**Background**

We integrate assembly cells at customers' sites and service them ourselves. Customers who fit small screws by hand want a screw tightening cell: a six-axis robot arm with an automatic screwdriver, a screw feeder and a work fixture.

**Goals**

- Drive ISO 7045 M3x8 cross-head screws, with torque up to 1.83 Nm and 80 N on the bit. Each screw's arrival must be confirmed before it is driven.
- Carry 6 kg at the tool flange, screwdriving head included.
- Reach at least 750 mm from the arm's first axis to the wrist centre.
- Of the two workpieces, screw the farther one at least 850 mm out from the face of the arm's support, so that people can get round it.
- Return to a taught hole within 0.2 mm.
- Let the operator load one workpiece while another is being screwed.
- The arm with its head comes off as one unit of at most 50 kg, for two people.
- Arm wiring can be changed on site without soldering.

**Constraints**

- 40 cells a year. A mid-priced machine: cost matters, but after accuracy and uptime.
- Workpiece: a moulded liner with a pressed bracket, 0.18 kg, about 180 x 95 x 60 mm. The screw goes into the middle of a dish 48 mm across. The bracket has a strap 26 mm wide and a hole of 6.1 mm.
- Tool flange to ISO 9409-1-40-4-M6.
- Supply 220 V, 1600 W; air at 5 bar. Floor anchors of 10 mm.
- Dry indoor assembly hall, two shifts.
- The control cabinet, with amplifiers, safety circuit and air valves, and the guard are supplied separately.
- The maker has machining, sheet metal, welding, printing and assembly in house. It buys castings, mouldings, forgings, extrusions, heat treatment, grinding, coating, circuit boards and catalogue drives.

The designer's answer:

**Getting out to the work**

The distance from the support settles the layout. A reach of 750 mm is modest, but the farther workpiece has to be screwed 850 mm out from the support's face.

I first consider an upright arm on a pedestal. With a turret offset of 75, an upper arm of 365 and a forearm of 405 set 90 off the elbow, the wrist reaches 75 + 365 + √(405² + 90²) = 855 mm from axis 1. From the face of a 120 mm column that is only 795, so it fails.

If I hang the same arm on the front of the column with axis 1 horizontal, the 335 mm from base to shoulder adds to the forward reach. At the farther workpiece the bit then works 956 mm from the column's face with the elbow still bent. The price is that axis 1 now carries gravity, which an upright arm would spare it.

The column is S235 square tube, 120 x 5, welded and anchored, with a separate head bolted on inside the tube. Six kilograms at 1.2 m is 71 Nm. That tilts the column by 71,000 x 878 / (210,000 x 4.85 million) = 0.00006 rad, or 0.06 mm a metre out. An 80 x 5 tube would give 0.23 mm. A steady sag is taught out, but the stiffer column also swings less after each move. The mounting plate is faced after welding, because weld distortion would otherwise tilt the arm. Two 10 mm dowels place the arm.

**Joints without backlash, and with open middles**

A planetary gearbox with 3 arcminutes of play moves the wrist 0.75 mm at 855 mm. The limit is 0.2, so all six axes get strain wave reducers with built-in crossed roller bearings.

A 400 W servo in line with the elbow would stand 114 mm out from the arm. I lay the motors beside the axes and drive through toothed belts, which leaves the middles of axes 1 and 4 to the wires. On axes 2 and 3 these pass a hollow journal opposite the reducer. Axis 6 also needs a bevel pair, because its motor sits in the forearm.

| Axis | Motor | Belt x reducer | Rated torque |
|---|---|---|---|
| 1 | 400 W, 1.27 Nm | 2 x 100 | 177 Nm |
| 2 | 400 W | 1.5 x 120 | 160 Nm |
| 3 | 400 W | 1.5 x 100 | 87 Nm, reducer's limit |
| 4 | 100 W, 0.32 Nm | 1.83 x 50 | 20 Nm |
| 5 | 100 W | 1 x 100 | 16 Nm, reducer's limit |
| 6 | 100 W | 1 x 80 | 5.8 Nm, under the reducer's 7.7 for mean torque |

Where the motor sets the limit I count 70 % of its torque times the ratio: 1.27 x 200 x 0.7 = 178 Nm on axis 1, rounded down to 177.

The worst case for axis 1 is the arm stretched out sideways. The payload at the flange asks 59 N x 0.935 m = 55 Nm, and the arm's own weight asks more. I estimate 174 Nm in all, which leaves almost nothing. Axis 2 lacks the 75 mm offset and needs about 150 of its 160. Axis 3 needs about 55 of its 87. Axis 5 holds 6 kg as long as its centre of mass lies within about 185 mm of the flange.

**Castings round the drives**

The upper arm is two cheeks joined by a bridge. Belts run in one cheek and wires in the other, and the motors of axes 2 and 3 sit in the bridge. Turret and elbow end in drums that hang in its forks, with the reducer at one end and a ball bearing at the other. The inner ring floats on its journal, so the two supports don't fight each other.

Milled from solid, the upper arm would start as a block of about 38 kg. At 40 a year a die-casting tool wouldn't pay either. The arm's housings, all but the small wrist body, are therefore sand cast in A356, heat treated to T6, and milled only at seats and joints. That asks for draft, cores and walls of about 5 mm.

The forearm would run into the upper arm's bridge if the elbow turned freely. I limit axis 3 to -198 and +72 degrees, and a urethane buffer on a steel core catches two lugs half a degree later. At the reducer's peak the buffer takes 204 / 0.074 = 2.8 kN on one M8 screw.

**One screw at a time to the bit**

Picking screws from a tray would send the arm away for every screw. Blowing them through a hose leaves it at the work. An M3x8 pan head is 10.4 mm long overall, so it can't turn over in a bore of 6.5.

A vibrating bowl sorts the screws, a track hangs them by their heads, and a pusher drops one into the hose. The bowl is printed in PA12, because its spiral ledge would be slow to mill and a mould isn't worth it for 40. A polyurethane coat gives grip. Track and selector are hardened steel, since screws slide on them all day.

At the nose the screw passes a ring sensor. The pipe inside it is acetal and holds the sensor 10 mm off the steel nose, so the screw is the only metal in the ring. Two sprung jaws then hold the screw under the bit. The nose comes off with two thumb screws for a change of bit.

The driver hangs on a linear rail and an air cylinder pushes it. A bore of 16 at 5 bar gives 201 mm² x 0.5 = 100 N. I count on 75, and the 0.9 kg that moves adds 9, so about 84 N should reach the bit. The bit seats the screw after 47.5 mm, and a stroke of 50 is enough. The bit lies on the flange's axis, so the push puts no moment on axis 6.

**Loading one while driving the other**

Two nests stand 206 mm apart on one aluminium table. Two pins flank the bracket's strap and a third passes its hole, 92 mm behind them. Full driving torque puts 1.83 / 0.092 = 20 N on the pins.

A toggle clamp would need the operator's hand each time. I take air swing clamps, which lift straight for 5 mm and then swing 30 degrees out of the way. Each pulls with 264 mm² x 0.5 = 132 N before friction. Joined by tees, both would move together and let go of the workpiece being screwed, so each has its own two tubes, which run round the table's front edge, and its own valve in the cabinet. The cabinet's safety circuit must close a clamp only while the operator holds two buttons, one with each hand; these aren't in the model. The nests are acetal, which doesn't mark the liner. The stand under the table is welded steel and also carries a rubber-covered tread.

**Wires, hoses and service**

The arm's wiring is four harnesses that part at plugs behind the base hatch, the upper arm's wire cover and the elbow cover. Between ties the wires lie loose, so that each can twist. On axis 1 that is 170 degrees over 315 mm, or 540 degrees a metre.

The screw hose, air tubes and head cables run outside in three loops, each across two axes. At the ends of the ranges these bend and twist more than I like for two shifts. The two nests don't need those ends, so once the path between them is taught, the controller's limits for automatic running are set 10 degrees beyond what it uses of each axis.

The column and fixture are anchored first. The arm and head are built on a bench, hung on the dowels and held by four M10 screws. Dowels don't stop it tipping off, so a trestle must carry it whenever the screws are loose. The trestle's height and its seats under the arm have to be worked out. The feeder is levelled before its hood goes on. Last come the hoses, zeroing with gauges, and teaching.

**Check against the brief**

- Screws, 1.83 Nm: met by the driver's range of 0.3 to 1.83 Nm. An M3 screw of class 8.8 itself takes only about 1.2, so the buyer must name the screws' class and the driver be set to it.
- 80 N on the bit: not shown yet, as 84 N leaves only 4 to spare on a guessed friction, which is to be tested. If the push falls short, the slide needs a cylinder of larger bore.
- Arrival confirmed: met, by the ring sensor.
- 6 kg: not shown yet, as axis 1 has only 177 - 174 = 3 Nm to spare, and axis 2 only 160 - 150 = 10, on an estimate of the arm's weight, which must be checked. By that estimate the load's centre of mass may lie up to 50 mm from the flange's face; farther out, the arm stretched sideways overloads axis 1, so the controller must be set to keep the load's centre of mass within 935 + 50 = 985 mm of that axis. There the load asks 59 N x 0.985 m = 58 Nm and the arm's own weight at most 174 - 55 = 119, together the rated 177. The cell's own head weighs only 3 kg. To be tested.
- Reach: met, 855 mm.
- Distance from the support: met, 956 mm at the farther workpiece; the nearer one is at 821.
- 0.2 mm: to be tested.
- Loading during driving: still missed, though each nest's clamp moves by itself. The forearm hangs over the nearer nest while the farther workpiece is screwed, so the separate guard must screen the operator from it, and room for that has to be checked.
- Arm and head: the weight is met by estimate, about 40 kg of the 50 allowed; taking it off safely is missed until there is a trestle.
- Wiring without soldering: met, as the four harnesses part at plugs.
- ISO flange, 10 mm anchors and 5 bar air: met, with four M6 threads on a 40 mm circle, anchor screws of 10 x 80 and cylinders reckoned at 5 bar.
- 1600 W: not shown yet. It needs a cap that the controller must still be given, and the losses worked out and tested. The six motors and the feeder add up to 1,566 W at rated power, with driver and brakes 1,566 + 60 + 43 = 1,669 W before losses, so the axes can't all work at full power at once. The cap is to hold the six motors' joint power at 1,100 W. That makes 1,100 + 66 + 60 + 43 = 1,269 W and leaves 331 W for losses and the cabinet itself, but may slow the moves.
- Workpiece: the strap of 26 mm and the hole of 6.1 each have 0.1 mm of play on the pins. Whether the pressing keeps within that must be asked of the buyer.
- Two shifts: not shown. The life of hoses and wires must be worked out from the taught path's bends and twists and their makers' limits.
- Price: not costed.

The weak spots are the thin margins on axes 1 and 2, the life of the outside hoses, and an elbow range of only 270 degrees. The reducers' inner sizes, and the ratios of 120 and 80 on axes 2 and 6, must be held against the supplier's catalogue before ordering. The work lies only about 350 mm above the anchoring surface, so on a plain floor the operator stoops, and the whole cell must stand on a plinth, its height and stiffness to be worked out.

**Screen, trestle and plinth are still missing**

The model that follows has no trestle and no plinth, and doesn't show the room for the guard's screen. These three hold up its release.

design.py (build123d, millimetres) builds the pieces and their assembly, and ends with product, the parts list, where each made piece names the folder of its shop programs. Its other words: bodies: what moves as one, the first standing still; joins: how the copies of a body hold; joints: a tree, each at 0 in the pose drawn; stops: copies that meet at the end of a range; couples: gears, screws, belts and cables; followers: pushed along until they touch; springs: their two ends; cables: drawn only; order: each copy with the way it comes from, and how far; show: about six seconds of the product at work; stands: false if it is held, hung or bolted down; mounted: what a wall, door or bench holds; yearly: how many are made in a year; spec: the ratings, loads, sizes and flows of such a product; drives: what moves each axis; tools: tool points with their payload; harnesses: wires and cables with their ends, holds and runs, cut to length; tolerances: datums, sizes and fits that matter, by piece. Part 1 of 6:

FILE: design.py
"""Screw tightening cell: a wall-mounted six-axis arm on a column, a blow-fed screwdriving head, a feeder and a two-nest fixture."""
import math
from bisect import bisect
from collections import defaultdict, namedtuple
from contextlib import contextmanager
from functools import cache
from itertools import accumulate

from build123d import *


# ---- Axes
AXIS_HEIGHT, SHOULDER_RISE, SHOULDER_OFFSET = 878, 335, 75
UPPER_LENGTH, ELBOW_OFFSET, FOREARM_LENGTH, FLANGE_REACH = 365, 90, 405, 80
TURN, LEAN, FOLD, HEAD_YAW = -19, -26, -3.5, -39

# ---- Column
COLUMN, COLUMN_WALL, COLUMN_R, COLUMN_TOP, HEAD_TOP, PLATE = 120, 5, 10, 700, 1097, 15
FOOT, FOOT_BOLTS, SPLICE_BOLTS = (220, 270), (176, 224), (76, 76)
MOUNT, MOUNT_BOLTS = (172, 268), (144, 240)
MOUNT_DOWELS, COLUMN_EARTH_Z = ((0, 120), (0, -120)), 90
PLUG_WAY, PLUG_WAY_Y = (90, 150), -24  # a hand passes it and turns the plugs' rings
DUCT_Z, DUCT_Y, DUCT_DEPTH, DUCT_SCREWS = (850, 1060), 8, 32, (68, 180)
EYE_AT, STAY_BOLTS, CLIP_AT = (-38, 1084), ((22, 722), (22, 752)), (22, 580)  # y, z on the column's left wall

# ---- Bought drives
Servo = namedtuple("Servo", "side stator brake encoder flange pilot shaft reach pcd screws belt_z")
BIG = Servo(60, 64, 28, 22, 6, 50, 14, 30, 70, 4, 15)  # 400 W
SMALL = Servo(40, 52, 27, 18, 5, 30, 8, 25, 46, 2, 19)  # 100 W
Cup = namedtuple("Cup", "flange flange_h body length nose hub gear pilot shaft grip pcd count screw out_pcd out_count out_screw")
CUP2 = Cup(126, 18, 126, 51.7, 4, 80, 98, 100, 12, (5, 19), 116, 10, 5, 56, 8, 8)  # diameter and length of a CSD-40-2UH, the type without a mounting flange
CUP3 = Cup(107, 14, 86, 42, 4, 62, 63, 68, 12, (5, 19), 96, 8, 5, 42, 6, 8)
CUP5 = Cup(62, 10, 62, 26.5, 2, 36, 43, 46, 8, (3, 10), 56, 10, 3, 26, 8, 4)  # of a CSD-17-2UH
CUP6 = Cup(55, 10, 55, 25, 2, 34, 36, 40, 8, (3, 10), 49, 8, 3, 18, 8, 3)  # of a CSD-14-2UH
Hollow = namedtuple("Hollow", "body body_h flange length gear shaft bore tail pcd count out_pcd out_count screw")
HOLLOW1 = Hollow(115, 26, 147, 48, 82, 45, 36, 30, 100, 16, 132, 12, 5)
HOLLOW4 = Hollow(64, 24, 84, 38, 43, 25, 19, 18, 54, 16, 74, 12, 3)
Pulley = namedtuple("Pulley", "pitch teeth bore flanged keyed")  # only the motors' pulleys have flanges, so that a belt slides on to the other
P20, P30, P40 = Pulley(5, 20, 14, True, True), Pulley(5, 30, 14, False, True), Pulley(5, 40, 45, False, False)  # HTD 5M
P24, P24_PLAIN, P24_WIDE, P44 = Pulley(3, 24, 8, True, False), Pulley(3, 24, 8, False, False), Pulley(3, 24, 10, False, False), Pulley(3, 44, 25, False, False)  # HTD 3M
KEY, KEY_LENGTH, KEY_FLOOR, KEYWAY_TOP = 5, 12, 4, 9.3  # DIN 6885 A on a shaft of 14
WEB_PCD, WEB_SCREWS, PULLEY_WEB = 40.5, 6, 3  # pulley 40 is screwed to the end of reducer 1's shaft
ShaftEnd = namedtuple("ShaftEnd", "screw length washer t")
SHAFT_END = {12: ShaftEnd(5, 12, 15, 1.2), 8: ShaftEnd(4, 10, 12, 1)}  # screw and washer that hold a wave generator
Belt = namedtuple("Belt", "width back line groove pulley screw")
BELT = {5: Belt(10, 1.7, 0.57, 1.6, 14, 4), 3: Belt(6, 1.2, 0.38, 0.95, 9, 3)}
BEARINGS = {"688": (8, 16, 5), "6001": (12, 28, 8), "6810": (50, 65, 7), "6812": (60, 78, 10)}
HOUSING = {size: big - (0.02 if big > 50 else 0.01) for size, (_, big, _) in BEARINGS.items()}  # M7 and N7 seats; sealed C3 bearings, set with retaining compound
FLAT, LEAD, PLAY = 0.5, 0.5, 0.04  # depth of a shaft's flat, lead-in chamfer, play of a pilot

# ---- Base and turret, along axis 1
WALL, BASE_HEIGHT, BASE_REAR, BASE_RIM, BASE_MOUTH, BASE_FOOT, LID_PCD, LID_SCREWS = 5, 158, 210, 262, 230, 13, 246, 20
PANEL, PANEL_OPENING, PANEL_SCREWS, PANEL_SEAT = (96, 176), (68, 150), (82, 150), 6
BASE_HATCH, BASE_OPENING, BASE_HATCH_SCREWS, BASE_SLANT = (114, 98), (90, 72), (102, 86), 14.5
BASE_TUBE_FLANGE, ROLL_TUBE_FLANGE = 50, 29  # shut in under the reducers
Socket = namedtuple("Socket", "y shell flange screws contacts")
SOCKETS = {"Power socket": Socket(-54, 33.5, 40, 32, (6, 12, 18)), "Encoder socket": Socket(6, 27.5, 33, 27, (5, 10, 16))}  # two shell sizes
BOARD_AT, BOARD, BOARD_HOLES = (0, 46), (56, 46), (48, 38)
PANEL_EARTHS, BASE_EARTH = {"plate": (22, -24), "plate strap": (-22, -24)}, (-43, -50)
SEAT1, REDUCER1_PHASE, MOTOR1_X, MOTOR1_POSTS, BASE_POST, SHAFT_RELIEF = 170, 11.25, 63, ((48, 44), (48, -44)), 25, (22, 4)
BASE_TIE, BASE_TIE_Z = (-43, -6), 52  # the foot of the bracket that holds the wires on axis 1, and the height of their tie
STOP_R, STOP_Z, STOP_LUG, BUFFER = 89, 203, (10, 97, 226), (18, 14)  # lug (width, reach, top) and buffer meet 171 degrees to each side
BELL, BELL_RIM, LID_SEAT, WELL = 58, 5, 16, 161  # the lid's curve, the heights of its rim and its screws' seats, and the well that the turret turns in
# Zero of the axes: 1, 2, 3 and 5 by a gauge pin through both links, 4 by a gauge key across neck and collar, 6 by a square from the flange's dowel to the wrist's side
ZERO_PIN, ZERO_R, WRIST_ZERO, ZERO_KEY, ZERO_KEY_Z, ROLL_ZERO = 3.5, 48, (32.5, 15), (18, 4), 47.5, 180
SKIRT, SKIRT_Z = 158, (187, 232)

# ---- Upper arm: X along it, Z along axes 2 and 3
SHOULDER_DRUM, ELBOW_DRUM, DRUM_HALF, CHEEK_IN, CHEEK_SEAT, CHEEK_RIM = 136, 116, 68, 69, 75, 96
ARM_COVER_ROWS = {1: ((8, 0.3), (12, 1.6), (15, 4.5), (16, 9)), -1: ((4, 0.3), (7, 2), (8, 5))}  # belt and wire side: height, inset; the screws bear at the first
DOME, DOME_EDGE, DOME_R = 34, 22, 13  # over the elbow's pulley: heights of crown and edge, and the edge's radius
BRIDGE_X, BRIDGE_Y, BRIDGE, BRIDGE_R, MOTOR_WINDOW, MOTOR_Y = 147, -5, 76, 21, 66, 31
POD_Z, POD_R, PILLAR_Y = -47, 12, 17  # motor 2 hangs in a round pod; only the bridge's back reaches the wire cheek
ARM_BACK = ((0, 0, SHOULDER_DRUM / 2), (120, -14, 60), (268, -21, 60), (UPPER_LENGTH, 0, ELBOW_DRUM / 2))  # the arm bows backward
ARM_FRONT = {1: ((274, 70, -50), (186, 22, 42)), -1: ((258, 22, -42), (160, -21, 40), (92, 54, -34))}  # of the belt and the wire cheek
ARM_PLATE, ARM_PLATE_SCREWS, CAP_RIM, CAP_ANGLES, JOURNAL_PCD, JOURNAL_PILOT = (104, 60), (88, 36), 15, (54, 126, 234, 306), 75, 64
ARM_BACK_SCREWS = ((-59, 19), (-59, -19), (70, -66), (268, -75.5), (402, -37), (402, 37))
ARM_COVER_SCREWS = {1: (*ARM_BACK_SCREWS, (274, 14.5), (70, 61)), -1: (*ARM_BACK_SCREWS, (256, -25.5), (92, 14.5))}
ARM_TIES, ARM_EARTH, BRIDGE_SCREWS = ((88, 18), (252, 50)), (74, 48), ((BRIDGE_X, -30), (BRIDGE_X, 30))
CHEEK_PLUG_Z, CHEEK_PAD = (86, -80), (18, 1.5)  # a pad (width, height) runs from each plug to the seam
EYE_POST, EYE_POST_ANGLE, EYE_POST_Z, EYE_FLAT, ARM_EYE_TURN = 30, -60, -86, 0.7, 27  # the hose eye on the wire cheek
ELBOW_RANGE, ELBOW_OVERRUN = (-198, 72), 0.5  # the controller's limits of axis 3, and how much further it turns until a lug meets the buffer
ELBOW_STOP_R, ELBOW_STOP_ANGLE, ELBOW_BUFFER, ELBOW_BUFFER_HOLE, ELBOW_BUFFER_BOSS = 74, 195, (18, 12), 8.4, 3  # on the belt cheek, inside the fork

# ---- Elbow housing: X along the forearm, Z along axis 3
ELBOW_ROWS = [(-66, -143, -8, -50, 50, 8), (-10, -144, -6, -52, 52, 8), (25, -144, -8, -53, 53, 8), (50, -145, -16, -55, 55, 5), (66, -145, -22, -56, 56, 3.6),
              (76, -145, -24, -55, 55, 3.2), (82, -143, -27, -53, 53, 3), (86, -138, -33, -48, 48, 2.8)]  # the box, which ends in a round shoulder
NECK_D = 100
NECK_END, NECK_BORE, CARRIER_X, CARRIER_PCD, SEAT4, ELBOW_TOP = 112, 90, 71, 79, 77, -145
ROLL_SPAN, ROLL_ANGLE, ROLL_PHASE, ROLL_POST, ROLL_TIE, ROLL_TIE_Z = 45.5, 80, 12.5, 23, (0, 5.5), -18
ELBOW_EARTH = (36, 0, -12)  # on a boss behind the rear cover
AIR_PORTS, SMALL_PORT, LUGS, LUG_PAD, DRUM_RIB = ((-13, -19), (-13, 3)), (-13, 25), ((20, -40), (20, 40)), 20, (10, 7)
ELBOW_LUG, ELBOW_LUG_STOCK = (13, 80, 20), 2  # the drum's two stop lugs (width, reach, run-out under the parting), and what is milled off their flanks
REAR_SLANT, REAR_COVER, REAR_SCREWS = 5, (96, 132), ((-40, 28), (40, 28), (-39, -42), (39, -42))

# ---- Forearm and wrist: X along them, Z along axis 5
FOREARM_ROWS = ((135, 46), (155, 65), (245, 65), (295, 39), (410, 41))  # x, half height
FOREARM_HALF, FORK_HALF, FORK_ROOT, COLLAR = 41, 29, 318, 98  # widths
COVER_SKIRT, COVER_DEPTH, COVER_BEVEL = 9, 30, 23
WRIST_EYE_AT, WRIST_EYE_TURN, EYE_BOSS = (392, 30), -37, 16  # the hose eye on the forearm's cover
FOREARM_SCREWS = ((144, 45), (144, -45), (280, 39.5), (280, -39.5), (444.5, 0))
MOTOR5_X, MOTOR6_X, WRIST_PLATE_SCREWS, FOREARM_TIE, FOREARM_EARTH = 246, 198, ((0, 29), (0, -29)), (282.5, 0), (211, -36)
FOREARM_WINDOW, BEND_CAP, BEND_CAP_R, BEND_CAP_ANGLES = (281, 305), (81, 71), 35, (20, 40, 140, 160)
WRIST_HALF, WRIST_R, WRIST_NOSE, WRIST_BORE, NOSE_BORE, SEAT5, SEAT6, WRIST_JOURNAL_PCD = 28, 34, 38, 35, 24, 45, 45, 42
BEVEL_TEETH, BEVEL_BACK = 20, 21  # module 1
ISO_SPIGOT, ISO_PCD, ISO_RECESS, ISO_DOWEL = 50, 40, 25, 6  # ISO 9409-1-40-4-M6
DOWEL_SEAT = {3: 2.98, 6: 5.98, 10: 9.98}  # reamed for a press fit

# ---- Screwdriving head, from the flange face
TOP_PLATE, HEAD_X, HEAD_FRONT, BACK_Y, BACK_END = (2, -16), (-53, 38), -30, (38, 48), -250
BACK_WING = (-66, -138)  # the back plate reaches out behind cylinder and rod
BACK_SCREWS, GUSSET_SCREWS, BAR_SCREWS = ((-28, -7), (0, -7), (28, -7)), (-30, -65), (-230, -243)
RAIL_Z, RAIL_SCREWS, CARRIAGE_SCREWS = (-110, -250), (-120, -160, -200, -240), (25, 20)  # MGN15C
CLAMP_Z, CLAMP_H, CLAMP_HALF, CLAMP_FRONT, CLAMP_BEVEL, CLAMP_SCREW, SADDLE, DRIVER_D = -153, 30, 38, -28, 1, 29, 22, 34
CYLINDER_AT, CYLINDER_SCREWS, LINK_SCREWS, STROKE = (-43, -10), ((0, 11), (0, -11)), ((-31, 6), (-31, 16)), 50
VALVE_AXIS, VALVE_REACH = 8, 20
HEAD_CLIPS_AT = ((14, -205), (-12, -110))  # on the back of the back plate
NOSE_HALF, NOSE_TIP, TAPER_Z, AMPLIFIER_AT, AMPLIFIER_Z = 15, (9.5, 8.5), -328, (26, -6), 10  # half sizes of the nose's top and tip
BAR_X, BAR, BAR_Z, NOSE_TOP, NOSE_END, NOSE_SCREWS = 28, (8, 25), (-222, -312), -320, -348, ((-9, 9.5), (9, 9.5))
THROAT, FEED_BORE, FEED_ANGLE, FEED_Z, JAW_PIN, JAW_SPRING, JAW_FLOOR, JAW_TIP, BIT_TIP = 6, 6.5, 25, -343, (10.5, -336), -326, 6, -370, -324
JAW_HALF, JAW_GRIP, FUNNEL_APEX, TOP_BEVEL, OUTLET_TILT = 4.9, 3.3, -367.8, 4, 60  # the jaws' funnel is a cone of 60 degrees
NOSE_DOWELS, GUIDE_BUSH, BUSH_SEAT, LAND = ((-3.5, 9.5), (3.5, 9.5)), (3.05, 5.02, 6), 5, 1.5
MEETS, SEATED = 38.5, 47.5  # strokes at which the bit meets an ISO 7045 M3x8 in the jaws, its tip 1.4 above the work, and seats it

# ---- Feeder, from the middle of its lower front edge
FEEDER_AT, FEEDER_W, FEEDER_D, FEEDER_H, FEEDER_SLOPE, SKIN, CHASSIS = (-247, -400, 270), 206, 220, 146, 13, 1.5, 10
SHELF, POLE_Y, POLE_D, STAY_D, STAY_FOOT = (214, 266, 26), 110, 25, 22, (-288, -160)
BOWL_AT, TRACK_X, OUTLET_AT = (24, 150), 75, (-24, 68)
BOWL_R, BOWL_TURNS, TRACK_TOP, TRACK_Y, SHANK_SLOT, PUSH, KEEL, KEEL_WAY, SELECTOR_Y = 56, 2, 110, (55, 111), 3.4, 12, 3.2, 19.5, (34, 54)
DROP = TRACK_X + PUSH, sum(SELECTOR_Y) / 2
CONTROLLER_AT, SWITCH_AT, DISPLAY_AT, HINGE_X, HINGE_Y = (-71, 68), (-29, 116), (-38, 42), 62, 178
SUPPLY_AT, VALVES_AT, REGULATOR_AT, IO_AT, SELECTOR_POST, EARTH_AT = (-60, 176), (8, 52), (52, 13), (-69, 98), (39, 63.5), (-66, 50)
IO_BOARD, IO_BOARD_HOLES, POST_SECTION = (56, 72), (48, 64), (20, 30)
MOUNT_H, MOUNT_STUD, DRIVE_Z, DRIVE_FOOT, FOOT_HOLE = 8, 20, 15, 6, 5.5  # between nuts on its buffers' studs a vibrator is set 2.3 up or down and 0.7 aside
FACE_SCREWS = ((-92, 137), (22, 137), (-47, 15))
CASE_SCREWS, BOND_STUD, STEP_DOWN, OUTLET_STUB = (30, 190), (128, 145), 0.5, (11.5, 17)
CHASSIS_BONDS, DRIVE_BONDS = {"hood": (92, 122), "bowl": (90, 176), "track": (42, 36)}, {"bowl": (35, 35), "track": (0, -23)}
SERVICE_AT, SERVICE_COVER, SERVICE_OPENING, SERVICE_SCREWS = (142, 64), (136, 100), (116, 80), (124, 88)
PARTITION_X, PARTITION_SCREWS, LEVEL_SENSOR, SCREW_SENSOR_Z = -37, ((-28, 24), (-28, 196)), (84, -4.5), -5.5
GROMMETS = {"air": (59, 45), "valves": (48, 29), "screw": (26, 88), "level": (92, 100), "track": (86, 68), "bowl": (104, 55)}  # y, z in the partition
RAMP, RAMP_Y, FLARE, COVER_RAMP = (10, 4), 43.2, (0.5, 2), 1.5  # lead-ins of the screws' way; the ramps rise at 30 degrees
WIPER_ROOM, HEAD_ROOM = 3, 3.5  # what the wiper, and what cover and pusher leave for a head of 2.4

# ---- Fixture, from the floor under the bit
FIXTURE_YAW, TABLE_X, TABLE_Y, TABLE_TOP, TABLE_H, NEST_PLATE = -41, (-272, 138), (-56, 204), 322, 10, 12
LEDGES, LEDGE_SLOT = ((30, 2), (24, 4), (18, 6)), 24  # the steps of a nest plate's front: depth, drop
PLATE_GAP, TABLE_SLANT = 2, 14  # the right edges of table and nest plates slant in toward the back
NEST_PITCH, NEST_YAW, NEST_H, NEST_STEP, NEST_BLOCK, NEST_BEVEL = 206, -10, 13, 10, 56, 3
BOSS_D, STRAP, STRAP_X, PIN_D, PIN_SEAT, PIN_LENGTH = 7, 26, 14, 6, 5.92, 30
LOCATORS = [(STRAP_X + side * (STRAP + PIN_D + 0.1) / 2, 36, 0) for side in (-1, 1)] + [(STRAP_X, 128, 38)]  # two pins flank the strap, one passes its hole
NEST_SCREWS, NEST_PLATE_SCREWS, LEDGE_SCREWS = ((-30, 58), (-23, 124)), ((94, 84), (96, 36), (68, 172), (-54, 180)), ((-40, -47), (112, -47))
EDGE_BAR, EDGE_BAR_SCREWS = (74, 10, 6), ((16, 0), (60, 0))  # length, thickness and chamfer of the bars beside the bearer
CLAMP_AT, CLAMP_SECTION, CLAMP_BORE, CLAMP_BODY, CLAMP_ROD = (-54, 4), (24, 36), 20, 65, 108
CLAMP_LIFT, CLAMP_TRAVEL, CLAMP_STROKE, CLAMP_SWING = 5, 12, 15, 30  # the arm rises straight off the work, then swings as it rises on; 3 of the stroke are left when it is shut
GUIDE_BALL, GUIDE_BALL_R, GUIDE_BALL_Z = 2, 3.6, 69  # it stands in the neck and runs in the rod's groove
CLAMP_MOUNTS, CLAMP_AIR = ((0, 14), (0, -14)), ((-6, 9), (-6, 42))
CLAMP_AIM, CLAMP_REACH, UPRIGHT, FINGER, FINGER_SCREWS, CLAMP_PAD = -30, 41, (22, 32), 12, ((27, -3), (27, 3)), (10, 6)
BEAM_X, BEAM_W, BEAM_WALL, BEAM_SIDE, BEAM_SLOPE, BEAM_TOP, BEAM_FRONT = sum(TABLE_X) / 2, 60, 4, 3, 35, 257, -235  # its top is measured under the table's front
BEAM_BACK, BRACKET_W, BRACKET_FOOT, BEARER, SOLE = (40, -40), 50, 52, 12, 6  # y of the back at its head and its heel
BEARER_SCREWS = [(BEAM_X + x, y) for x in (-105, 105) for y in (-15, 125)]
LEG, LEG_WALL, LEG_HEAD, LEG_RAKE, LEG_HEADING = 25, 2, (-94, 118), 54, -76
BRACKET_SCREWS, APRON_SCREWS, TREAD_SCREWS = [(x, y) for x in (-15, 15) for y in (-42, -16)], ((-14, 19), (14, 19)), ((-21, -92), (21, -92))
TREAD, TREAD_Y, TREAD_R, TREAD_RIM = (100, 116), -160, 34, 9

PITCH = {3: 0.5, 4: 0.7, 5: 0.8, 6: 1, 8: 1.25, 10: 1.5}
CLEAR = {3: 3.4, 4: 4.5, 5: 5.5, 6: 6.6, 8: 9, 10: 11}
HEAD_D = {3: 5.5, 4: 7, 5: 8.5, 6: 10, 8: 13, 10: 16}
BUTTON_D = {3: 5.7, 4: 7.6, 5: 9.5, 6: 10.5, 8: 14, 10: 17.5}
HERE, FLIP, CUT = Location(), Rot(180, 0, 0), Mode.SUBTRACT


# ---------------------------------------------------------------- features
def face_at(origin, out, x):
    """A frame on a face, its Z pointing out of the metal."""
    return Location(Plane(origin, x_dir=x, z_dir=out))


def top(z):
    return Pos(0, 0, z)


def under(z):
    return Pos(0, 0, z) * FLIP


def front(y):
    """Looks toward -Y; its x, y are X, Z."""
    return face_at((0, y, 0), (0, -1, 0), (1, 0, 0))


def right(x):
    """Looks toward +X; its x, y are Y, Z."""
    return face_at((x, 0, 0), (1, 0, 0), (0, 1, 0))


def on(frame, spots, turn=HERE):
    return [frame * Pos(*spot) * turn for spot in spots]


def polar(r, angle):
    return r * math.cos(math.radians(angle)), r * math.sin(math.radians(angle))


def ring(count, pcd, phase=0):
    return [polar(pcd / 2, phase + 360 * k / count) for k in range(count)]


def corners(w, h):
    return [(sx * w / 2, sy * h / 2) for sx in (-1, 1) for sy in (-1, 1)]


def outline(*points):
    """A polygon of (x, y) or (x, y, corner radius)."""
    area = sum(a[0] * b[1] - a[1] * b[0] for a, b in zip(points, points[1:] + points[:1]))
    with BuildSketch() as sketch:
        Polygon(*[tuple(p[:2]) for p in points[::1 if area > 0 else -1]], align=None)
        for x, y, r in (p for p in points if len(p) > 2 and p[2]):
            fillet(sketch.vertices().sort_by_distance((x, y, 0))[0], r)
    return sketch.sketch


def wrapped(circles):
    """The outline that runs counterclockwise round circles (x, y, r), tangent to each; a negative radius makes a hollow."""
    sides = []
    for (x0, y0, r0), (x1, y1, r1) in zip(circles, circles[1:] + circles[:1]):
        angle = math.degrees(math.atan2(y1 - y0, x1 - x0) - math.acos((r0 - r1) / math.hypot(x1 - x0, y1 - y0)))
        sides.append((Vector(x0, y0) + polar(r0, angle), Vector(x1, y1) + polar(r1, angle)))
    with BuildSketch() as sketch:
        with BuildLine():
            for (a, b), (c, _) in zip(sides, sides[1:] + sides[:1]):
                Line(a, b)
                TangentArc(b, c, tangent=b - a)
        make_face()
    return sketch.sketch


def oblong(w, h, r=0, x=0, y=0):
    with BuildSketch() as sketch, Locations((x, y)):
        RectangleRounded(w, h, r) if r else Rectangle(w, h)
    return sketch.sketch


def slot(length, width, x=0, y=0, angle=0):
    with BuildSketch() as sketch, Locations((x, y)):
        SlotOverall(length, width, rotation=angle)
    return sketch.sketch


def prism(sketch, z0, z1, at=HERE, mode=Mode.ADD):
    extrude(at * top(min(z0, z1)) * sketch, abs(z1 - z0), dir=Plane(at).z_dir, mode=mode)


def block(x0, x1, y0, y1, z0, z1, r=0, at=HERE, mode=Mode.ADD):
    prism(oblong(abs(x1 - x0), abs(y1 - y0), r, (x0 + x1) / 2, (y0 + y1) / 2), z0, z1, at, mode)


def disc(d, z0, z1, *places, mode=Mode.ADD):
    with Locations(*[place * top((z0 + z1) / 2) for place in places or [HERE]]):
        Cylinder(d / 2, abs(z1 - z0), mode=mode)


def hexagon(across, z0, z1, at=HERE, mode=Mode.ADD):
    prism(outline(*ring(6, across / math.cos(math.pi / 6))), z0, z1, at, mode)


@cache
def spun(*profile):
    """The solid that a profile of (r, z) sweeps round Z."""
    with BuildPart() as part:
        revolve(Plane.XZ * outline(*profile), Axis.Z)
    return part.part


def sink(tool, places):
    with Locations(*places):
        add(tool, mode=CUT)


def holes(places, d, depth, counterbore=None):
    """Plain holes, with a counterbore (diameter, height) above the face that a head bears on."""
    r, h = (counterbore[0] / 2, counterbore[1]) if counterbore else (0, 0)
    sink(spun((0, -depth), (d / 2, -depth), (d / 2, 0), *([(r, 0), (r, h)] if counterbore else []), (0, h)), places)


def tapped(places, d, depth, through=False):
    """Threads at their major diameter; a blind one has its core hole and drill point below."""
    if through:
        return holes(places, d, depth)
    core, end = round(d - PITCH[d], 1) / 2, depth + 2 * PITCH[d]
    sink(spun((0, 0), (d / 2, 0), (d / 2, -depth), (core, -depth), (core, -end), (0, -end - core * math.tan(math.radians(20)))), places)


def reamed(places, d, depth):
    """Blind dowel holes, with the drilled hole and its point below."""
    core = d / 2 - 0.1
    sink(spun((0, 0), (d / 2, 0), (d / 2, -depth), (core, -depth), (core, -depth - 1.5), (0, -depth - 1.5 - core * math.tan(math.radians(20)))), places)


def bore(at, d, depth):
    """A seat with a lead-in."""
    sink(spun((0, 0), (d / 2 + LEAD, 0), (d / 2, -LEAD), (d / 2, -depth), (0, -depth)), [at])


def turned(outside, inside=(), lead=LEAD):
    """A stepped round piece: z, diameter, z, diameter, z ... rising, outside and inside. Every outer corner is chamfered."""
    walk = lambda steps: [(steps[k] / 2, steps[k + side]) for k in range(1, len(steps), 2) for side in (-1, 1)]
    points = [Vector(p) for p in walk(outside) + (walk(inside) or [(0, outside[0]), (0, outside[-1])])[::-1]]
    profile = []
    for a, b, c in zip(points[-1:] + points, points, points[1:] + points[:1]):
        size = min(lead, (b - a).length * 0.4, (c - b).length * 0.4)
        profile += [b + (p - b).normalized() * size for p in (a, c)] if b.X and (b - a).cross(c - b).Z > 0 else [b]
    revolve(Plane.XZ * outline(*[(p.X, p.Y) for p in profile]), Axis.Z)


def flat(d, z0, z1):
    """The flat on a shaft, facing +X."""
    block(d / 2 - FLAT, d, -d, d, z0, z1, mode=CUT)


def key_seat(z):
    prism(slot(KEY_LENGTH, KEY, 0, z, 90), 0, KEY, right(KEY_FLOOR), CUT)


def strip(line, t, r):
    """The section of a bent sheet: its metal lies left of the line, with inside radius r."""
    points = [Vector(p) for p in line]
    ways = [(b - a).normalized() for a, b in zip(points, points[1:])]
    near, far = [], []
    for p, a, b in zip(points, ways[:1] + ways, ways + ways[-1:]):
        q, turn = p + Vector(-a.Y - b.Y, a.X + b.X) * (t / (1 + a.dot(b))), a.cross(b).Z
        near.append((p.X, p.Y, (r + t * (turn > 0)) * (abs(turn) > 1e-6)))
        far.append((q.X, q.Y, (r + t * (turn < 0)) * (abs(turn) > 1e-6)))
    return outline(*near, *far[::-1])


def box_tube(w, h, wall, z0, z1, at=HERE):
    prism(oblong(w, h, 2 * wall), z0, z1, at)
    prism(oblong(w - 2 * wall, h - 2 * wall, wall), z0, z1, at, CUT)


def section_at(x, y0, y1, z0, z1, n):
    """The outline across X at x; n = 2 is an ellipse, 6 nearly square. Both halves lean in from the parting."""
    y, half, edges = (y0 + y1) / 2, (y1 - y0) / 2, []
    for high in (z1, z0):
        lean = math.tan(math.radians(1.5)) * abs(high)
        turns = [k * math.pi / 400 for k in range(401)]
        rise = [abs(math.sin(t)) ** (2 / n) if 0 < k < 400 else 0 for k, t in enumerate(turns)]
        fine = [Vector(x, y + (half - lean * r) * math.copysign(abs(math.cos(t)) ** (2 / n), math.cos(t)), high * r) for t, r in zip(turns, rise)]
        run = [0, *accumulate((b - a).length for a, b in zip(fine, fine[1:]))]
        spots = [(bisect(run, s := run[-1] * k / 12) - 1, s) for k in range(1, 12)]
        points = [fine[0], *(fine[i] + (fine[i + 1] - fine[i]) * ((s - run[i]) / (run[i + 1] - run[i])) for i, s in spots), fine[-1]]
        ways = [Vector(0, -lean, way * high).normalized() * (run[-1] / 12) for way in (1, -1)]
        edges.append(Edge.make_spline(points, ways, parameters=list(range(13)), scale=False))
    return Wire(edges)


def flowing(rows, count=16):
    """A smooth solid through rows (x, y0, y1, z0, z1, n), lofted at even steps on curves that never overshoot them."""
    rates = [[(v - u) / (b[0] - a[0]) for u, v in zip(a, b)] for a, b in zip(rows, rows[1:])]
    slopes = [rates[0], *([2 * p * q / (p + q) if p * q > 0 else 0 for p, q in zip(a, b)] for a, b in zip(rates, rates[1:])), rates[-1]]
    wires = []
    for i in range(count):
        x = rows[0][0] + (rows[-1][0] - rows[0][0]) * i / (count - 1)
        k = min(bisect([row[0] for row in rows], x), len(rows) - 1) - 1
        h = rows[k + 1][0] - rows[k][0]
        t = (x - rows[k][0]) / h
        wires.append(section_at(*[(1 + 2 * t) * (1 - t) ** 2 * a + t * (1 - t) ** 2 * h * p + t * t * (3 - 2 * t) * b + t * t * (t - 1) * h * q
                                  for a, b, p, q in zip(rows[k], rows[k + 1], slopes[k], slopes[k + 1])]))
    return Solid.make_loft(wires)


def point(frame, *p):
    return [round(v, 4) for v in (frame * Pos(*p or (0, 0, 0))).position]


def way(frame, *v):
    return [round(c, 7) for c in (frame * Pos(*v or (0, 0, 1))).position - frame.position]


def plumb_wrist(elbow):
    """The angles of axes 4 and 5 that hold the tool plumb."""
    x, y, z = way(elbow.inverse(), 0, 0, -1)
    return math.degrees(math.atan2(-z, -y)), -math.degrees(math.acos(x))


# ---------------------------------------------------------------- frames
SHOULDER_AT = Pos(SHOULDER_OFFSET, 0, SHOULDER_RISE) * Rot(-90, 0, 0)  # axis 2 in the turret
ROLL_AT = Pos(0, -ELBOW_OFFSET, 0) * Rot(0, 90, 0)  # axis 4 in the elbow housing
REAR_AT = Pos(-53.5, -75, 0) * Rot(0, 0, REAR_SLANT) * Rot(0, -90, 0)  # its rear face
BASE_HATCH_AT = Pos(0, 120, 86) * Rot(-90 - BASE_SLANT, 0, 0)
ALONG_X = Rot(0, 90, 0)
ELBOW_AT, WRIST_AT = Pos(UPPER_LENGTH, 0, 0), Pos(FOREARM_LENGTH, 0, 0)
FEED_AT = top(FEED_Z) * Rot(FEED_ANGLE, 0, 0)
DRIVER_OUTLET = Pos(7, 2, -52) * Rot(OUTLET_TILT, 0, 0)
ROOF_AT = top(FEEDER_H) * Rot(FEEDER_SLOPE, 0, 0)
NEST_AT = Rot(0, 0, NEST_YAW)
(WAIST_X0, WAIST_Y0), (WAIST_X1, WAIST_Y1) = FOREARM_ROWS[2:4]
HATCHES = [face_at(((WAIST_X0 + WAIST_X1) / 2, side * (WAIST_Y0 + WAIST_Y1) / 2, 0), (WAIST_Y0 - WAIST_Y1, side * (WAIST_X1 - WAIST_X0), 0), (0, 0, 1)) for side in (1, -1)]
HATCH_SCREWS, PLUG_SCREWS = ((22, 8), (-22, -8)), ((182, 22), (198, 22))

BASE = Pos(0, -COLUMN / 2 - PLATE, AXIS_HEIGHT) * Rot(90, 0, 0)
TURRET = BASE * Rot(0, 0, TURN)
SHOULDER = TURRET * SHOULDER_AT
UPPER = SHOULDER * Rot(0, 0, LEAN - 90)
ELBOW = UPPER * ELBOW_AT * Rot(0, 0, FOLD + 90)
ROLL, BEND = plumb_wrist(ELBOW)
FOREARM = ELBOW * Pos(0, -ELBOW_OFFSET, 0) * Rot(ROLL, 0, 0)
WRIST = FOREARM * WRIST_AT * Rot(0, 0, BEND)
HEAD = Pos((WRIST * Pos(FLANGE_REACH, 0, 0)).position) * Rot(0, 0, HEAD_YAW)
FIXTURE = Pos(HEAD.position.X, HEAD.position.Y, 0) * Rot(0, 0, FIXTURE_YAW)
FEEDER = Pos(*FEEDER_AT)
LEFT_WALL = right(-COLUMN / 2)
CLIP = LEFT_WALL * Pos(*CLIP_AT) * FLIP
REAR_CLIP, COLUMN_EARTH = (front(COLUMN / 2) * Pos(0, z) * FLIP for z in (350, COLUMN_EARTH_Z))


# ---------------------------------------------------------------- standard parts
@cache
def make_screw(d, length):
    with BuildPart() as part:
        add(spun((0, -length), (0.4 * d, -length), (d / 2, 0.1 * d - length), (d / 2, 0), (HEAD_D[d] / 2, 0), (HEAD_D[d] / 2, 0.9 * d), (0.45 * HEAD_D[d], d), (0, d)))
        hexagon(0.8 * d, 0.45 * d, d, mode=CUT)
    return part.part


@cache
def make_button_screw(d, length):
    r = BUTTON_D[d] / 2
    with BuildPart() as part:
        add(spun((0, -length), (d / 2, -length), (d / 2, 0), (r, 0), (r, 0.1 * d), (0.8 * r, 0.35 * d), (0.45 * r, 0.55 * d), (0, 0.55 * d)))
        hexagon(0.6 * d, 0.2 * d, d, mode=CUT)
    return part.part


def make_set_screw(d, length):
    with BuildPart() as part:
        add(spun((0, -length), (0.38 * d, -length), (d / 2, 0.12 * d - length), (d / 2, 0), (0, 0)))
        hexagon(d / 2, -d / 2, 0, mode=CUT)
    return part.part


def make_dowel(d, length):
    with BuildPart() as part:
        turned((0, d, length), lead=0.1 * d)
    return part.part


def make_key():
    with BuildPart() as part:
        prism(slot(KEY_LENGTH, KEY, angle=90), 0, KEY)
    return part.part


def make_sleeve(inner, outer, length):
    with BuildPart() as part:
        disc(outer, 0, length)
        disc(inner, 0, length, mode=CUT)
    return part.part


def make_bearing_ring(size, outer):
    d, big, width = BEARINGS[size]
    land = (big - d) * 0.32
    with BuildPart() as part:
        turned((0, big if outer else d + land, width), (0, d + land + 0.4 if outer else d, width), lead=0.3)
        if d > 20:
            half, over = 0.2 * width + 0.05 * outer, (d + land) / 2 + 1 + 0.05 * outer
            add(spun((d / 2 + 1, width / 2 - half), (over, width / 2 - half), (over, width / 2 + half), (d / 2 + 1, width / 2 + half)), mode=CUT if outer else Mode.ADD)
    return part.part


# ---------------------------------------------------------------- servo motors, reducers, belts
def servo_section(m):
    with BuildSketch() as sketch:
        Rectangle(m.side, m.side)
        with Locations(*ring(4, m.pcd + 8, 45)):
            Circle(8, mode=CUT)
    return sketch.sketch


def make_stator(m):
    with BuildPart() as part:
        prism(oblong(m.side, m.side, 3), -m.flange, 0)
        prism(servo_section(m), -m.stator, -m.flange)
        disc(m.pilot, 0, 2.5)
        disc(m.shaft + 0.1, -m.stator, 3, mode=CUT)
        disc(m.side / 2 + 1, 8 - m.stator, -10, mode=CUT)
        holes(on(HERE, ring(m.screws, m.pcd, 45)), CLEAR[4], m.flange)
    return part.part


def make_rotor(m):
    with BuildPart() as part:
        disc(m.shaft, 1 - m.stator - m.brake, m.reach)
        disc(m.side / 2, 8.1 - m.stator, -10.1)
        key_seat(m.belt_z) if m is BIG else flat(m.shaft, 6, m.reach)
    return part.part


def make_brake(m):
    with BuildPart() as part:
        prism(servo_section(m), -m.stator - m.brake, -m.stator)
        disc(m.shaft + 1, -m.stator - m.brake, -m.stator, mode=CUT)
    return part.part


def make_encoder(m):
    z = -m.stator - m.brake
    with BuildPart() as part:
        disc(m.side - 3, z - m.encoder, z)
        block(m.side / 2 - 17, m.side, -m.side, m.side, z - m.encoder, z, mode=CUT)
    return part.part


def make_motor_socket():
    """Two sockets of different families side by side: Micro-Fit 2x3 for power and brake, DF11 2x4 for the encoder."""
    with BuildPart() as part:
        Box(12, 26, 12)
        prism(oblong(7.3, 10.3, y=-6.5), -0.5, 6, mode=CUT)
        prism(oblong(5.4, 10.4, y=6.5), 1, 6, mode=CUT)
    return part.part


def make_cup_housing(c):
    """Circular spline and crossed roller outer ring; the input face, z = 0, is open over the wave generator and has the register."""
    end, race = c.nose - c.length, -0.62 * c.length
    with BuildPart() as part:
        disc(c.flange - PLAY, -c.flange_h, 0)
        disc(c.body - PLAY, end, -c.flange_h)
        disc(c.gear + 0.4, race, 0, mode=CUT)
        bore(HERE, c.pilot, 0.1 * c.length)
        disc(c.hub + 0.1, end, race, mode=CUT)
        spots = on(HERE, ring(c.count, c.pcd, 22.5 * (c is CUP3)))
        tapped(spots, 5, c.flange_h, True) if c.screw == 5 else holes(spots, CLEAR[3], c.length)
    return part.part


def make_flexspline(c):
    """Flexspline cup on the crossed roller inner ring, which is the output flange."""
    race, r = -0.62 * c.length + 0.1, c.gear / 2
    with BuildPart() as part:
        add(spun((0, -c.length), ((c.hub - PLAY) / 2, -c.length), ((c.hub - PLAY) / 2, race), (r, race), (r, -0.12 * c.length), (r - 0.8, -0.12 * c.length), (r - 0.8, race + 1), (0, race + 1)))
        holes(on(under(-c.length), ring(c.out_count, c.out_pcd)), c.out_screw, 0.35 * c.length)
        holes([under(-c.length)], 11, 3)
    return part.part


def make_wave_generator(c):
    with BuildPart() as part:
        disc(c.gear - 1.8, -c.grip[1], -0.15 * c.length)
        disc(1.25 * c.shaft, -c.grip[1], -c.grip[0])
        with BuildSketch() as hole:
            Circle(c.shaft / 2)
            with Locations((c.shaft - FLAT, 0)):
                Rectangle(c.shaft, c.shaft, mode=CUT)
        extrude(hole.sketch, -c.length, mode=CUT)
    return part.part


def make_hollow_housing(h):
    with BuildPart() as part:
        turned((0, h.body - PLAY, h.body_h - 0.1), (0, h.shaft + 0.1, 4, h.gear + 0.4, h.body_h - 0.1))
        holes(on(HERE, ring(h.count, h.pcd), FLIP), h.screw, 14)
    return part.part


def make_hollow_output(h):
    r = h.gear / 2
    with BuildPart() as part:
        add(spun((r, 5), (r, h.body_h), ((h.flange - PLAY) / 2, h.body_h), ((h.flange - PLAY) / 2, h.length), (h.shaft / 2 + 0.05, h.length),
                 (h.shaft / 2 + 0.05, h.length - 8), (r - 0.8, h.length - 8), (r - 0.8, 5)))
        holes(on(top(h.length), ring(h.out_count, h.out_pcd)), CLEAR[h.screw], h.length - h.body_h)
    return part.part


def make_hollow_shaft(h):
    with BuildPart() as part:
        turned((-h.tail, h.shaft, 6, h.gear - 1.8, 18, h.shaft, h.length - 1), (-h.tail, h.bore, h.length - 1))
        holes(on(under(-h.tail), ring(WEB_SCREWS, WEB_PCD)), 3, 8) if h is HOLLOW1 else flat(h.shaft, -h.tail, -4)
    return part.part


def tip_radius(p):
    return p.pitch * p.teeth / (2 * math.pi) - BELT[p.pitch].line


def make_pulley(p):
    b, r = BELT[p.pitch], tip_radius(p)
    with BuildPart() as part:
        with BuildSketch() as teeth:
            Circle(r)
            with PolarLocations(r - 0.25 * b.groove, p.teeth):
                Circle(b.groove, mode=CUT)
        extrude(teeth.sketch, b.pulley / 2, both=True)
        if p.flanged:
            disc(2 * (r + b.back), b.pulley / 2 - 1, b.pulley / 2, HERE, FLIP)
        if p.keyed:
            block(0, KEYWAY_TOP, -KEY / 2, KEY / 2, -b.pulley, b.pulley, mode=CUT)
        if p is P40:
            holes([under(PULLEY_WEB - b.pulley / 2)], p.bore, b.pulley, (HOLLOW1.bore, PULLEY_WEB))
            holes(on(under(-b.pulley / 2), ring(WEB_SCREWS, WEB_PCD)), CLEAR[3], PULLEY_WEB)
        else:
            disc(p.bore, -b.pulley, b.pulley, mode=CUT)
            disc(b.screw, 0, r + 1, ALONG_X, mode=CUT)
    return part.part


def make_belt(driven, driver, span):
    """The belt's back, round a pulley at the origin and one on +X."""
    b, (r0, r1) = BELT[driven.pitch], map(tip_radius, (driven, driver))
    with BuildPart() as part:
        for grow, mode in ((b.back, Mode.ADD), (0.02, CUT)):
            extrude(wrapped([(0, 0, r0 + grow), (span, 0, r1 + grow)]), b.width / 2, both=True, mode=mode)
    return part.part


def make_bevel_gear(phase):
    """Mitre gear of module 1; the cones' apex is the origin."""
    cone = BEVEL_TEETH / math.sqrt(2)
    flank = ((-1.5, 0.92), (-0.7, 0.9), (0, 0.73), (0.5, 0.54), (1, 0.3))
    with BuildPart() as tooth:
        loft([Rot(0, 45, 0) * top(cone * f) * outline(*[(h * f, w * f) for h, w in flank], *[(h * f, -w * f) for h, w in flank[::-1]]) for f in (0.7, 1)], ruled=True)
    with BuildPart() as part:
        add(spun((4, 8.4), (5.6, 8.4), (6.4, 7.65), (9.1, 10.85), (8, 12), (8, BEVEL_BACK - 1), (5.2, BEVEL_BACK - 1), (5.2, BEVEL_BACK), (4, BEVEL_BACK)))
        with PolarLocations(0, BEVEL_TEETH, phase):
            add(tooth.part)
        disc(3, 0, 9, top(16) * ALONG_X, mode=CUT)
    return part.part


def motor_seat(m, t, at=HERE):
    disc(m.pilot + 0.3, 0, t, at, mode=CUT)
    tapped(on(at * top(t), ring(m.screws, m.pcd, 45)), 4, t, True)


def make_base_motor_plate():
    with BuildPart() as part:
        prism(outline((30, -54, 6), (62, -54, 6), (94, -31, 4), (94, 31, 4), (62, 54, 6), (30, 54, 6)), 0, 4)
        motor_seat(BIG, 4, Pos(MOTOR1_X, 0))
        for spot in MOTOR1_POSTS:
            prism(slot(13, CLEAR[6], *spot), 0, 4, mode=CUT)
    return part.part


def make_arm_motor_plate():
    with BuildPart() as part:
        prism(oblong(*ARM_PLATE, 6), 0, 4)
        motor_seat(BIG, 4)
        for spot in corners(*ARM_PLATE_SCREWS):
            prism(slot(10.5, CLEAR[4], *spot), 0, 4, mode=CUT)
    return part.part


MOTOR4_AT, ROLL_SCREWS = polar(ROLL_SPAN, ROLL_ANGLE), ring(HOLLOW4.count, HOLLOW4.pcd, ROLL_PHASE)
ROLL_POSTS = [ROLL_SCREWS[0], ROLL_SCREWS[6]]
CARRIER_SCREWS = [polar(CARRIER_PCD / 2, ROLL_ANGLE + 60 + 40 * k) for k in range(7)]  # all round but for the belt's window


REDUCER1_SCREWS, ROLL_PLATE_Z = ring(HOLLOW1.count, HOLLOW1.pcd, REDUCER1_PHASE), CARRIER_X - ROLL_POST - 3
# A harness lies on the outer face of a tie bracket, whose slots keep the cable tie in its place; two screws keep each bracket from turning
TIE_LINE, TIE_WIDTH, TIE_HEIGHT, TIE_SCREWS, TIE_SLOT = ((-11, 0), (2, 0), (2, 21)), 18, 15, ((-6.5, -4.5), (-6.5, 4.5)), (6, 2.5)
BASE_TIE_LINE, ROLL_TIE_LINE, LONG_TIE_WIDTH = ((-27, 0), (0, 0), (0, BASE_TIE_Z - BASE_FOOT + 8)), ((-18, 0), (0, 0), (0, ROLL_PLATE_Z - ROLL_TIE_Z + 6)), 16
BASE_TIE_AT, BASE_TIE_SCREWS = Pos(*BASE_TIE, BASE_FOOT) * Rot(0, 0, 90), ((-11, 0), (-21, 0))
ROLL_TIE_AT, ROLL_TIE_SCREWS = Pos(*ROLL_TIE) * FLIP * Rot(0, 0, 90), ((-12, -4), (-12, 4))
CHEEK_FLOOR, FOREARM_TIE_AT = under(-CHEEK_SEAT - 1), Pos(*FOREARM_TIE, -FOREARM_HALF - 1.5)
CHEEK_TIES = on(CHEEK_FLOOR, ARM_TIES, Rot(0, 0, 90))

def make_roll_motor_plate():
    with BuildPart() as part:
        prism(outline((-28, 8, 3), (-18, 8, 3), (-14, 11, 4), (16, 11, 4), (20, -1, 3), (31, -1, 3), (29, 65, 4), (-13, 65, 4), (-15, 30, 4), (-28, 26, 4)), 0, 3)
        motor_seat(SMALL, 3, Pos(*MOTOR4_AT) * Rot(0, 0, -90))
        tapped(on(ROLL_TIE_AT, ROLL_TIE_SCREWS), 3, 3, True)
        for spot in ROLL_POSTS:
            prism(slot(7.4, CLEAR[3], *spot, ROLL_ANGLE), 0, 3, mode=CUT)
    return part.part


def make_wrist_motor_plate():
    with BuildPart() as part:
        prism(oblong(43, 70, 4), 0, 3)
        motor_seat(SMALL, 3, Rot(0, 0, 90))
        for spot in WRIST_PLATE_SCREWS:
            prism(slot(8.5, CLEAR[4], *spot), 0, 3, mode=CUT)
    return part.part


def make_base_motor_post():
    with BuildPart() as part:
        turned((0, 15, BASE_POST), (0, CLEAR[6], BASE_POST))
    return part.part


def make_roll_motor_post():
    with BuildPart() as part:
        turned((0, 7, ROLL_POST), (0, CLEAR[3], ROLL_POST), lead=0.3)
    return part.part


def make_tie_bracket():
    with BuildPart() as part:
        prism(strip(TIE_LINE, 1.5, 1.5), -TIE_WIDTH / 2, TIE_WIDTH / 2, front(0))
        holes(on(top(1.5), TIE_SCREWS), CLEAR[4], 1.5)
        prism(slot(*TIE_SLOT, 0, 8), -1.5, 0, right(TIE_LINE[1][0]), CUT)
    return part.part


def make_base_tie_bracket():  # reaches from the rim of the base's floor to axis 1
    side, axis, high = LONG_TIE_WIDTH / 2, BASE_TIE[0], BASE_TIE_LINE[2][1]
    with BuildPart() as part:
        prism(strip(BASE_TIE_LINE, 2, 2), -side, side, front(0))
        prism(outline((-side, 14), (-side, high), (axis - 10, high), (axis - 10, high - 16)), -2, 0, right(0))
        holes(on(top(2), BASE_TIE_SCREWS), CLEAR[4], 2)
        for y in (-5, 5):
            prism(slot(*TIE_SLOT, axis + y, BASE_TIE_Z - BASE_FOOT, 90), -2, 0, right(0), CUT)
    return part.part


def make_roll_tie_bracket():  # reaches back from motor 4's plate along axis 4
    with BuildPart() as part:
        prism(strip(ROLL_TIE_LINE, 2, 2), -LONG_TIE_WIDTH / 2, LONG_TIE_WIDTH / 2, front(0))
        holes(on(top(2), ROLL_TIE_SCREWS), CLEAR[3], 2)
        for y in (-3.5, 3.5):
            prism(slot(*TIE_SLOT, y, ROLL_PLATE_Z - ROLL_TIE_Z, 90), -2, 0, right(0), CUT)
    return part.part


# ---------------------------------------------------------------- base
SEAT_CUTTER, BOLT_SEATS = 70, corners(MOUNT_BOLTS[0] + 36, MOUNT_BOLTS[1] + 36)


def base_foot(stock=0):
    """The flange that bolts to the column, drafted from the parting at y = 0."""
    x, y = MOUNT[0] / 2, MOUNT[1] / 2
    rise = y * math.tan(math.radians(1.1))
    with BuildPart() as part:
        prism(outline((x + rise, 0), (x, y, 14), (-x, y, 14), (-x - rise, 0), (-x, -y, 14), (x, -y, 14)), -10, 30)
        back = [(-y, -stock), (0, -stock - rise), (y, -stock)] if stock else [(-y, 0), (y, 0)]
        prism(outline(*back, (y, BASE_FOOT + 1), (0, BASE_FOOT + 1 + rise), (-y, BASE_FOOT + 1)), -y, y, right(0), Mode.INTERSECT)
    return part.part


def base_chimney(w, h, r, low, high):
    """A drafted block that rises through the middle of the hatch, where it measures w x h."""
    _, y, z = BASE_HATCH_AT.position
    with BuildPart() as part:
        loft([front(y + rise) * oblong(w - rise / 20, h - rise / 20, r, 0, z) for rise in (low, high)], ruled=True)
    return part.part


def base_hatch_way():
    return base_chimney(*BASE_OPENING, 14, -45, 35)


@cache
def base_skin():
    with BuildPart() as pad:
        add(base_chimney(BASE_HATCH[0] + 2, BASE_HATCH[1], 8, -45, 20))
        block(-90, 90, -90, 90, 0, 60, at=BASE_HATCH_AT, mode=CUT)
    with BuildPart() as part:
        add(spun((0, 0), (BASE_REAR / 2, 0), (BASE_REAR / 2, 40, 120), (BASE_RIM / 2, BASE_HEIGHT - 18, 40), (BASE_RIM / 2, BASE_HEIGHT), (0, BASE_HEIGHT)))
        add([base_foot(), pad.part])
    return part.part


@cache
def base_room(stock=0):
    with BuildPart() as part:
        add(spun((0, 8), (BASE_REAR / 2 - WALL, 8, 5), (BASE_REAR / 2 - WALL, 41, 120), (BASE_RIM / 2 - WALL - 1, BASE_HEIGHT - 22, 4), (BASE_MOUTH / 2 - stock, BASE_HEIGHT - 12, 3),
                 (BASE_MOUTH / 2 - stock, BASE_HEIGHT + 4), (0, BASE_HEIGHT + 4)))
        prism(oblong(PANEL[0] + 8, PANEL[1] + 4, 20), 0, BASE_FOOT, mode=CUT)
        prism(oblong(*PANEL_OPENING, 8), -4, 20)
        add(base_hatch_way())
    return part.part


def make_base():
    with BuildPart() as part:
        add(base_skin())
        add(base_room(2), mode=CUT)
        bore(top(BASE_HEIGHT), BASE_MOUTH, 5)
        prism(oblong(PANEL[0] + 1, PANEL[1] + 1, 14), 0, PANEL_SEAT, mode=CUT)
        tapped(on(under(PANEL_SEAT), corners(*PANEL_SCREWS)), 4, BASE_FOOT - PANEL_SEAT, True)
        tapped([Pos(*BASE_EARTH, BASE_FOOT), *on(BASE_TIE_AT, BASE_TIE_SCREWS)], 4, BASE_FOOT - PANEL_SEAT, True)
        holes(on(top(BASE_FOOT), corners(*MOUNT_BOLTS)), CLEAR[10], BASE_FOOT)
        holes(on(HERE, MOUNT_DOWELS, FLIP), 10, BASE_FOOT + 4)
        disc(SEAT_CUTTER, BASE_FOOT, BASE_FOOT + 6, *on(HERE, BOLT_SEATS), mode=CUT)
        tapped(on(top(BASE_HEIGHT), ring(LID_SCREWS, LID_PCD, 9)), 4, 10)
        tapped(on(BASE_HATCH_AT, corners(*BASE_HATCH_SCREWS)), 4, 8)
    return part.part


def make_base_hatch():  # opens on motor 1, its belt and the encoders' cell
    with BuildPart() as part:
        prism(oblong(*BASE_HATCH, 8), 0, 2)
        holes(on(top(2), corners(*BASE_HATCH_SCREWS)), CLEAR[4], 2)
    return part.part


def bell(wall, stock=0):
    """The lid's outside, or what lies a wall's thickness under it."""
    r, low = BASE_RIM / 2, BASE_HEIGHT - 3 - stock
    with BuildPart() as part:
        with BuildSketch(Plane.XZ):
            with BuildLine():
                curve = RadiusArc((STOP_R - wall / 2, STOP_Z - wall), (r - 0.3 - 1.1 * wall, BASE_HEIGHT + BELL_RIM), BELL - wall)
                Polyline(curve @ 1, (r - 1.1 * wall, low), (0, low), (0, STOP_Z - wall), curve @ 0)
            make_face()
        revolve(axis=Axis.Z)
    return part.part


@cache
def lid_casting(stock=0):
    """The bell with its well, and the room under it."""
    z, well = BASE_HEIGHT, WELL / 2
    with BuildPart() as skin:
        add(bell(0, stock))
        add(Pos(-STOP_R, 0) * spun((0, STOP_Z - 9), (10, STOP_Z - 9), (9.5, STOP_Z), (0, STOP_Z)))  # seat of the stop
        add(spun((0, z + 14 + stock), (well - 0.5, z + 14 + stock, 3), (well + 0.3, STOP_Z + 1), (0, STOP_Z + 1)), mode=CUT)
    with BuildPart() as room:
        add(spun((0, z - 3 - stock), (109.5 - 0.1 * stock, z - 3 - stock), (110, z + 2, 2), (117.5, z + 3, 2), (117.5, STOP_Z), (well + WALL, STOP_Z), (well + WALL, z + 9, 3), (73 - stock, z - stock), (42, z - stock), (42, z + 16), (0, z + 16)))
        add(bell(WALL, stock), mode=Mode.INTERSECT)
        for side, d, depth in ((-1, 19, 16), (1, 11, 10)):  # bosses for the stop and the zero pin
            disc(d, STOP_Z - depth, STOP_Z, Pos(side * STOP_R, 0), mode=CUT)
        r, depth = SHAFT_RELIEF[0] / 2, SHAFT_RELIEF[1]
        add(Pos(MOTOR1_X, 0, z) * spun((0, -3), (r + 1.5, -3), (r, depth), (0, depth)))  # room for the end of motor 1's shaft
    return skin.part, room.part


def make_base_lid():
    """The bell-shaped front of the base; it carries reducer 1 and its motor."""
    skin, room = lid_casting()
    with BuildPart() as part:
        add(skin)
        add(room, mode=CUT)
        add(spun((BASE_MOUTH / 2 - 0.05, BASE_HEIGHT), (BASE_MOUTH / 2 - 0.05, BASE_HEIGHT - 4), (BASE_RIM, BASE_HEIGHT - 4), (BASE_RIM, BASE_HEIGHT)), mode=CUT)
        bore(top(SEAT1 + 2), HOLLOW1.body, 2)
        holes(on(top(SEAT1), REDUCER1_SCREWS), CLEAR[5], 12)
        holes(on(top(BASE_HEIGHT + LID_SEAT), ring(LID_SCREWS, LID_PCD, 9)), CLEAR[4], LID_SEAT, (7.5, 25))
        tapped(on(under(BASE_HEIGHT), MOTOR1_POSTS), 6, 14, True)
        tapped([Pos(-STOP_R, 0, STOP_Z)], 10, 16, True)
        holes([Pos(STOP_R, 0, STOP_Z)], ZERO_PIN, 6)
    return part.part


def make_connector_plate():
    with BuildPart() as part:
        prism(oblong(*PANEL, 14), 0, 3)
        for s in SOCKETS.values():
            holes([Pos(0, s.y, 3)], s.shell + 0.5, 3)
            tapped(on(Pos(0, s.y, 3), corners(s.screws, s.screws)), 3, 3, True)
        holes(on(top(3), corners(*PANEL_SCREWS)), CLEAR[4], 3)
        tapped(on(Pos(*BOARD_AT, 3), corners(*BOARD_HOLES)), 3, 3, True)
        tapped(on(top(3), PANEL_EARTHS.values()), 4, 3, True)
    return part.part


def make_base_socket(s):
    with BuildPart() as part:
        prism(oblong(s.flange, s.flange, 3), -3, 0)
        turned((-18, s.shell, 10))
        disc(s.shell - 4.5, -18, -6, mode=CUT)
        block(-1.5, 1.5, s.shell / 2 - 4.5, s.shell / 2 - 1.5, -18, -6)
        holes(on(HERE, corners(s.screws, s.screws)), CLEAR[3], 3)
    return part.part


def make_pillar(d, length):
    with BuildPart() as part:
        hexagon(HEAD_D[d], 0, length)
        disc(d, -math.ceil(1.5 * d), 0)
        holes([top(length)], d, 2 * d)
    return part.part


def circuit_board(size, spacing):
    with BuildPart() as part:
        prism(oblong(*size), 0, 1.6)
        holes(on(top(1.6), corners(*spacing)), 3.2, 1.6)
    return part.part


def make_battery_board():
    return circuit_board(BOARD, BOARD_HOLES)


def make_base_cable_tube():  # keeps the wires off the fast hollow shaft
    with BuildPart() as part:
        turned((-HOLLOW1.length - HOLLOW1.tail - 9, 34, 0, BASE_TUBE_FLANGE + 0.08, 6), (-HOLLOW1.length - HOLLOW1.tail - 9, 28, 6))
    return part.part


# ---------------------------------------------------------------- turret and the two drums
def drum(d):
    return spun((0, -DRUM_HALF), (d / 2 - 0.4, -DRUM_HALF), (d / 2 + 0.9, 0), (d / 2 - 0.4, DRUM_HALF), (0, DRUM_HALF))


def web_back(c):
    """The face of a drum's web that the output screws bear on."""
    return CHEEK_IN - c.length - 8


TURRET_WEB = under(web_back(CUP2)) * Rot(0, 0, -35)  # its y points away from the neck
DRUM_TIES, TURRET_EARTH = {CUP2: TURRET_WEB * Pos(8, 0), CUP3: under(web_back(CUP3)) * Rot(0, 0, 90)}, TURRET_WEB * Pos(-11, -7)


def drum_rooms(d, c):
    """As cast: the cable side, and the reducer's chamber."""
    r, z = d / 2 - 6.5, web_back(c)
    return (spun((0, -DRUM_HALF - 4), (34, -DRUM_HALF - 4), (34, -55), (r, -55, 5), (r, z - 1.6, 5), (0, z - 1.6)),
            spun((0, z + 10), (r, z + 10, 4), (r, DRUM_HALF + 4), (0, DRUM_HALF + 4)))


def drum_seats(at, c):
    bore(at * top(DRUM_HALF), c.flange + 1, c.flange_h + 1 if c.body < c.flange else c.length - c.nose)
    bore(at * top(web_back(c) + 10), c.hub, 2)
    bore(at * under(-DRUM_HALF), HOUSING["6812"], 11)
    disc(73, -DRUM_HALF, -50, at, mode=CUT)
    disc(c.out_pcd + 15, web_back(c) - 3, web_back(c), at, mode=CUT)
    holes(on(at * under(web_back(c)), ring(c.out_count, c.out_pcd)), CLEAR[8], 8)
    tapped(on(at * DRUM_TIES[c], TIE_SCREWS), 4, 8, True)
    holes([at * under(-DRUM_HALF) * Pos(ZERO_R, 0)], ZERO_PIN, 6)


def turret_neck(wall):
    with BuildPart() as part:
        for z, x0, x1, half in ((227, -25, 72, 52), (262, -6, 92, 53), (312, 20, 126, 56)):
            with BuildSketch(Plane.XY.offset(z)), Locations(((x0 + x1) / 2, 0)):
                Ellipse((x1 - x0) / 2 - wall * 1.15, half - wall)
        loft()
    return part.part


@cache
def turret_skin():
    with BuildPart() as part:
        add(spun((0, SKIRT_Z[0]), (SKIRT / 2, SKIRT_Z[0]), (SKIRT / 2, SKIRT_Z[1], 5), (10, SKIRT_Z[1] + 3), (0, SKIRT_Z[1] + 3)))
        add(turret_neck(0))
        (width, reach, high), root = STOP_LUG, SKIRT / 2 - 3
        extrude(front(0) * oblong(reach - root, high - STOP_Z - 2, 0, (reach + root) / 2, (high + STOP_Z + 2) / 2), width / 2, both=True, taper=2)
        add(SHOULDER_AT * drum(SHOULDER_DRUM))
    return part.part
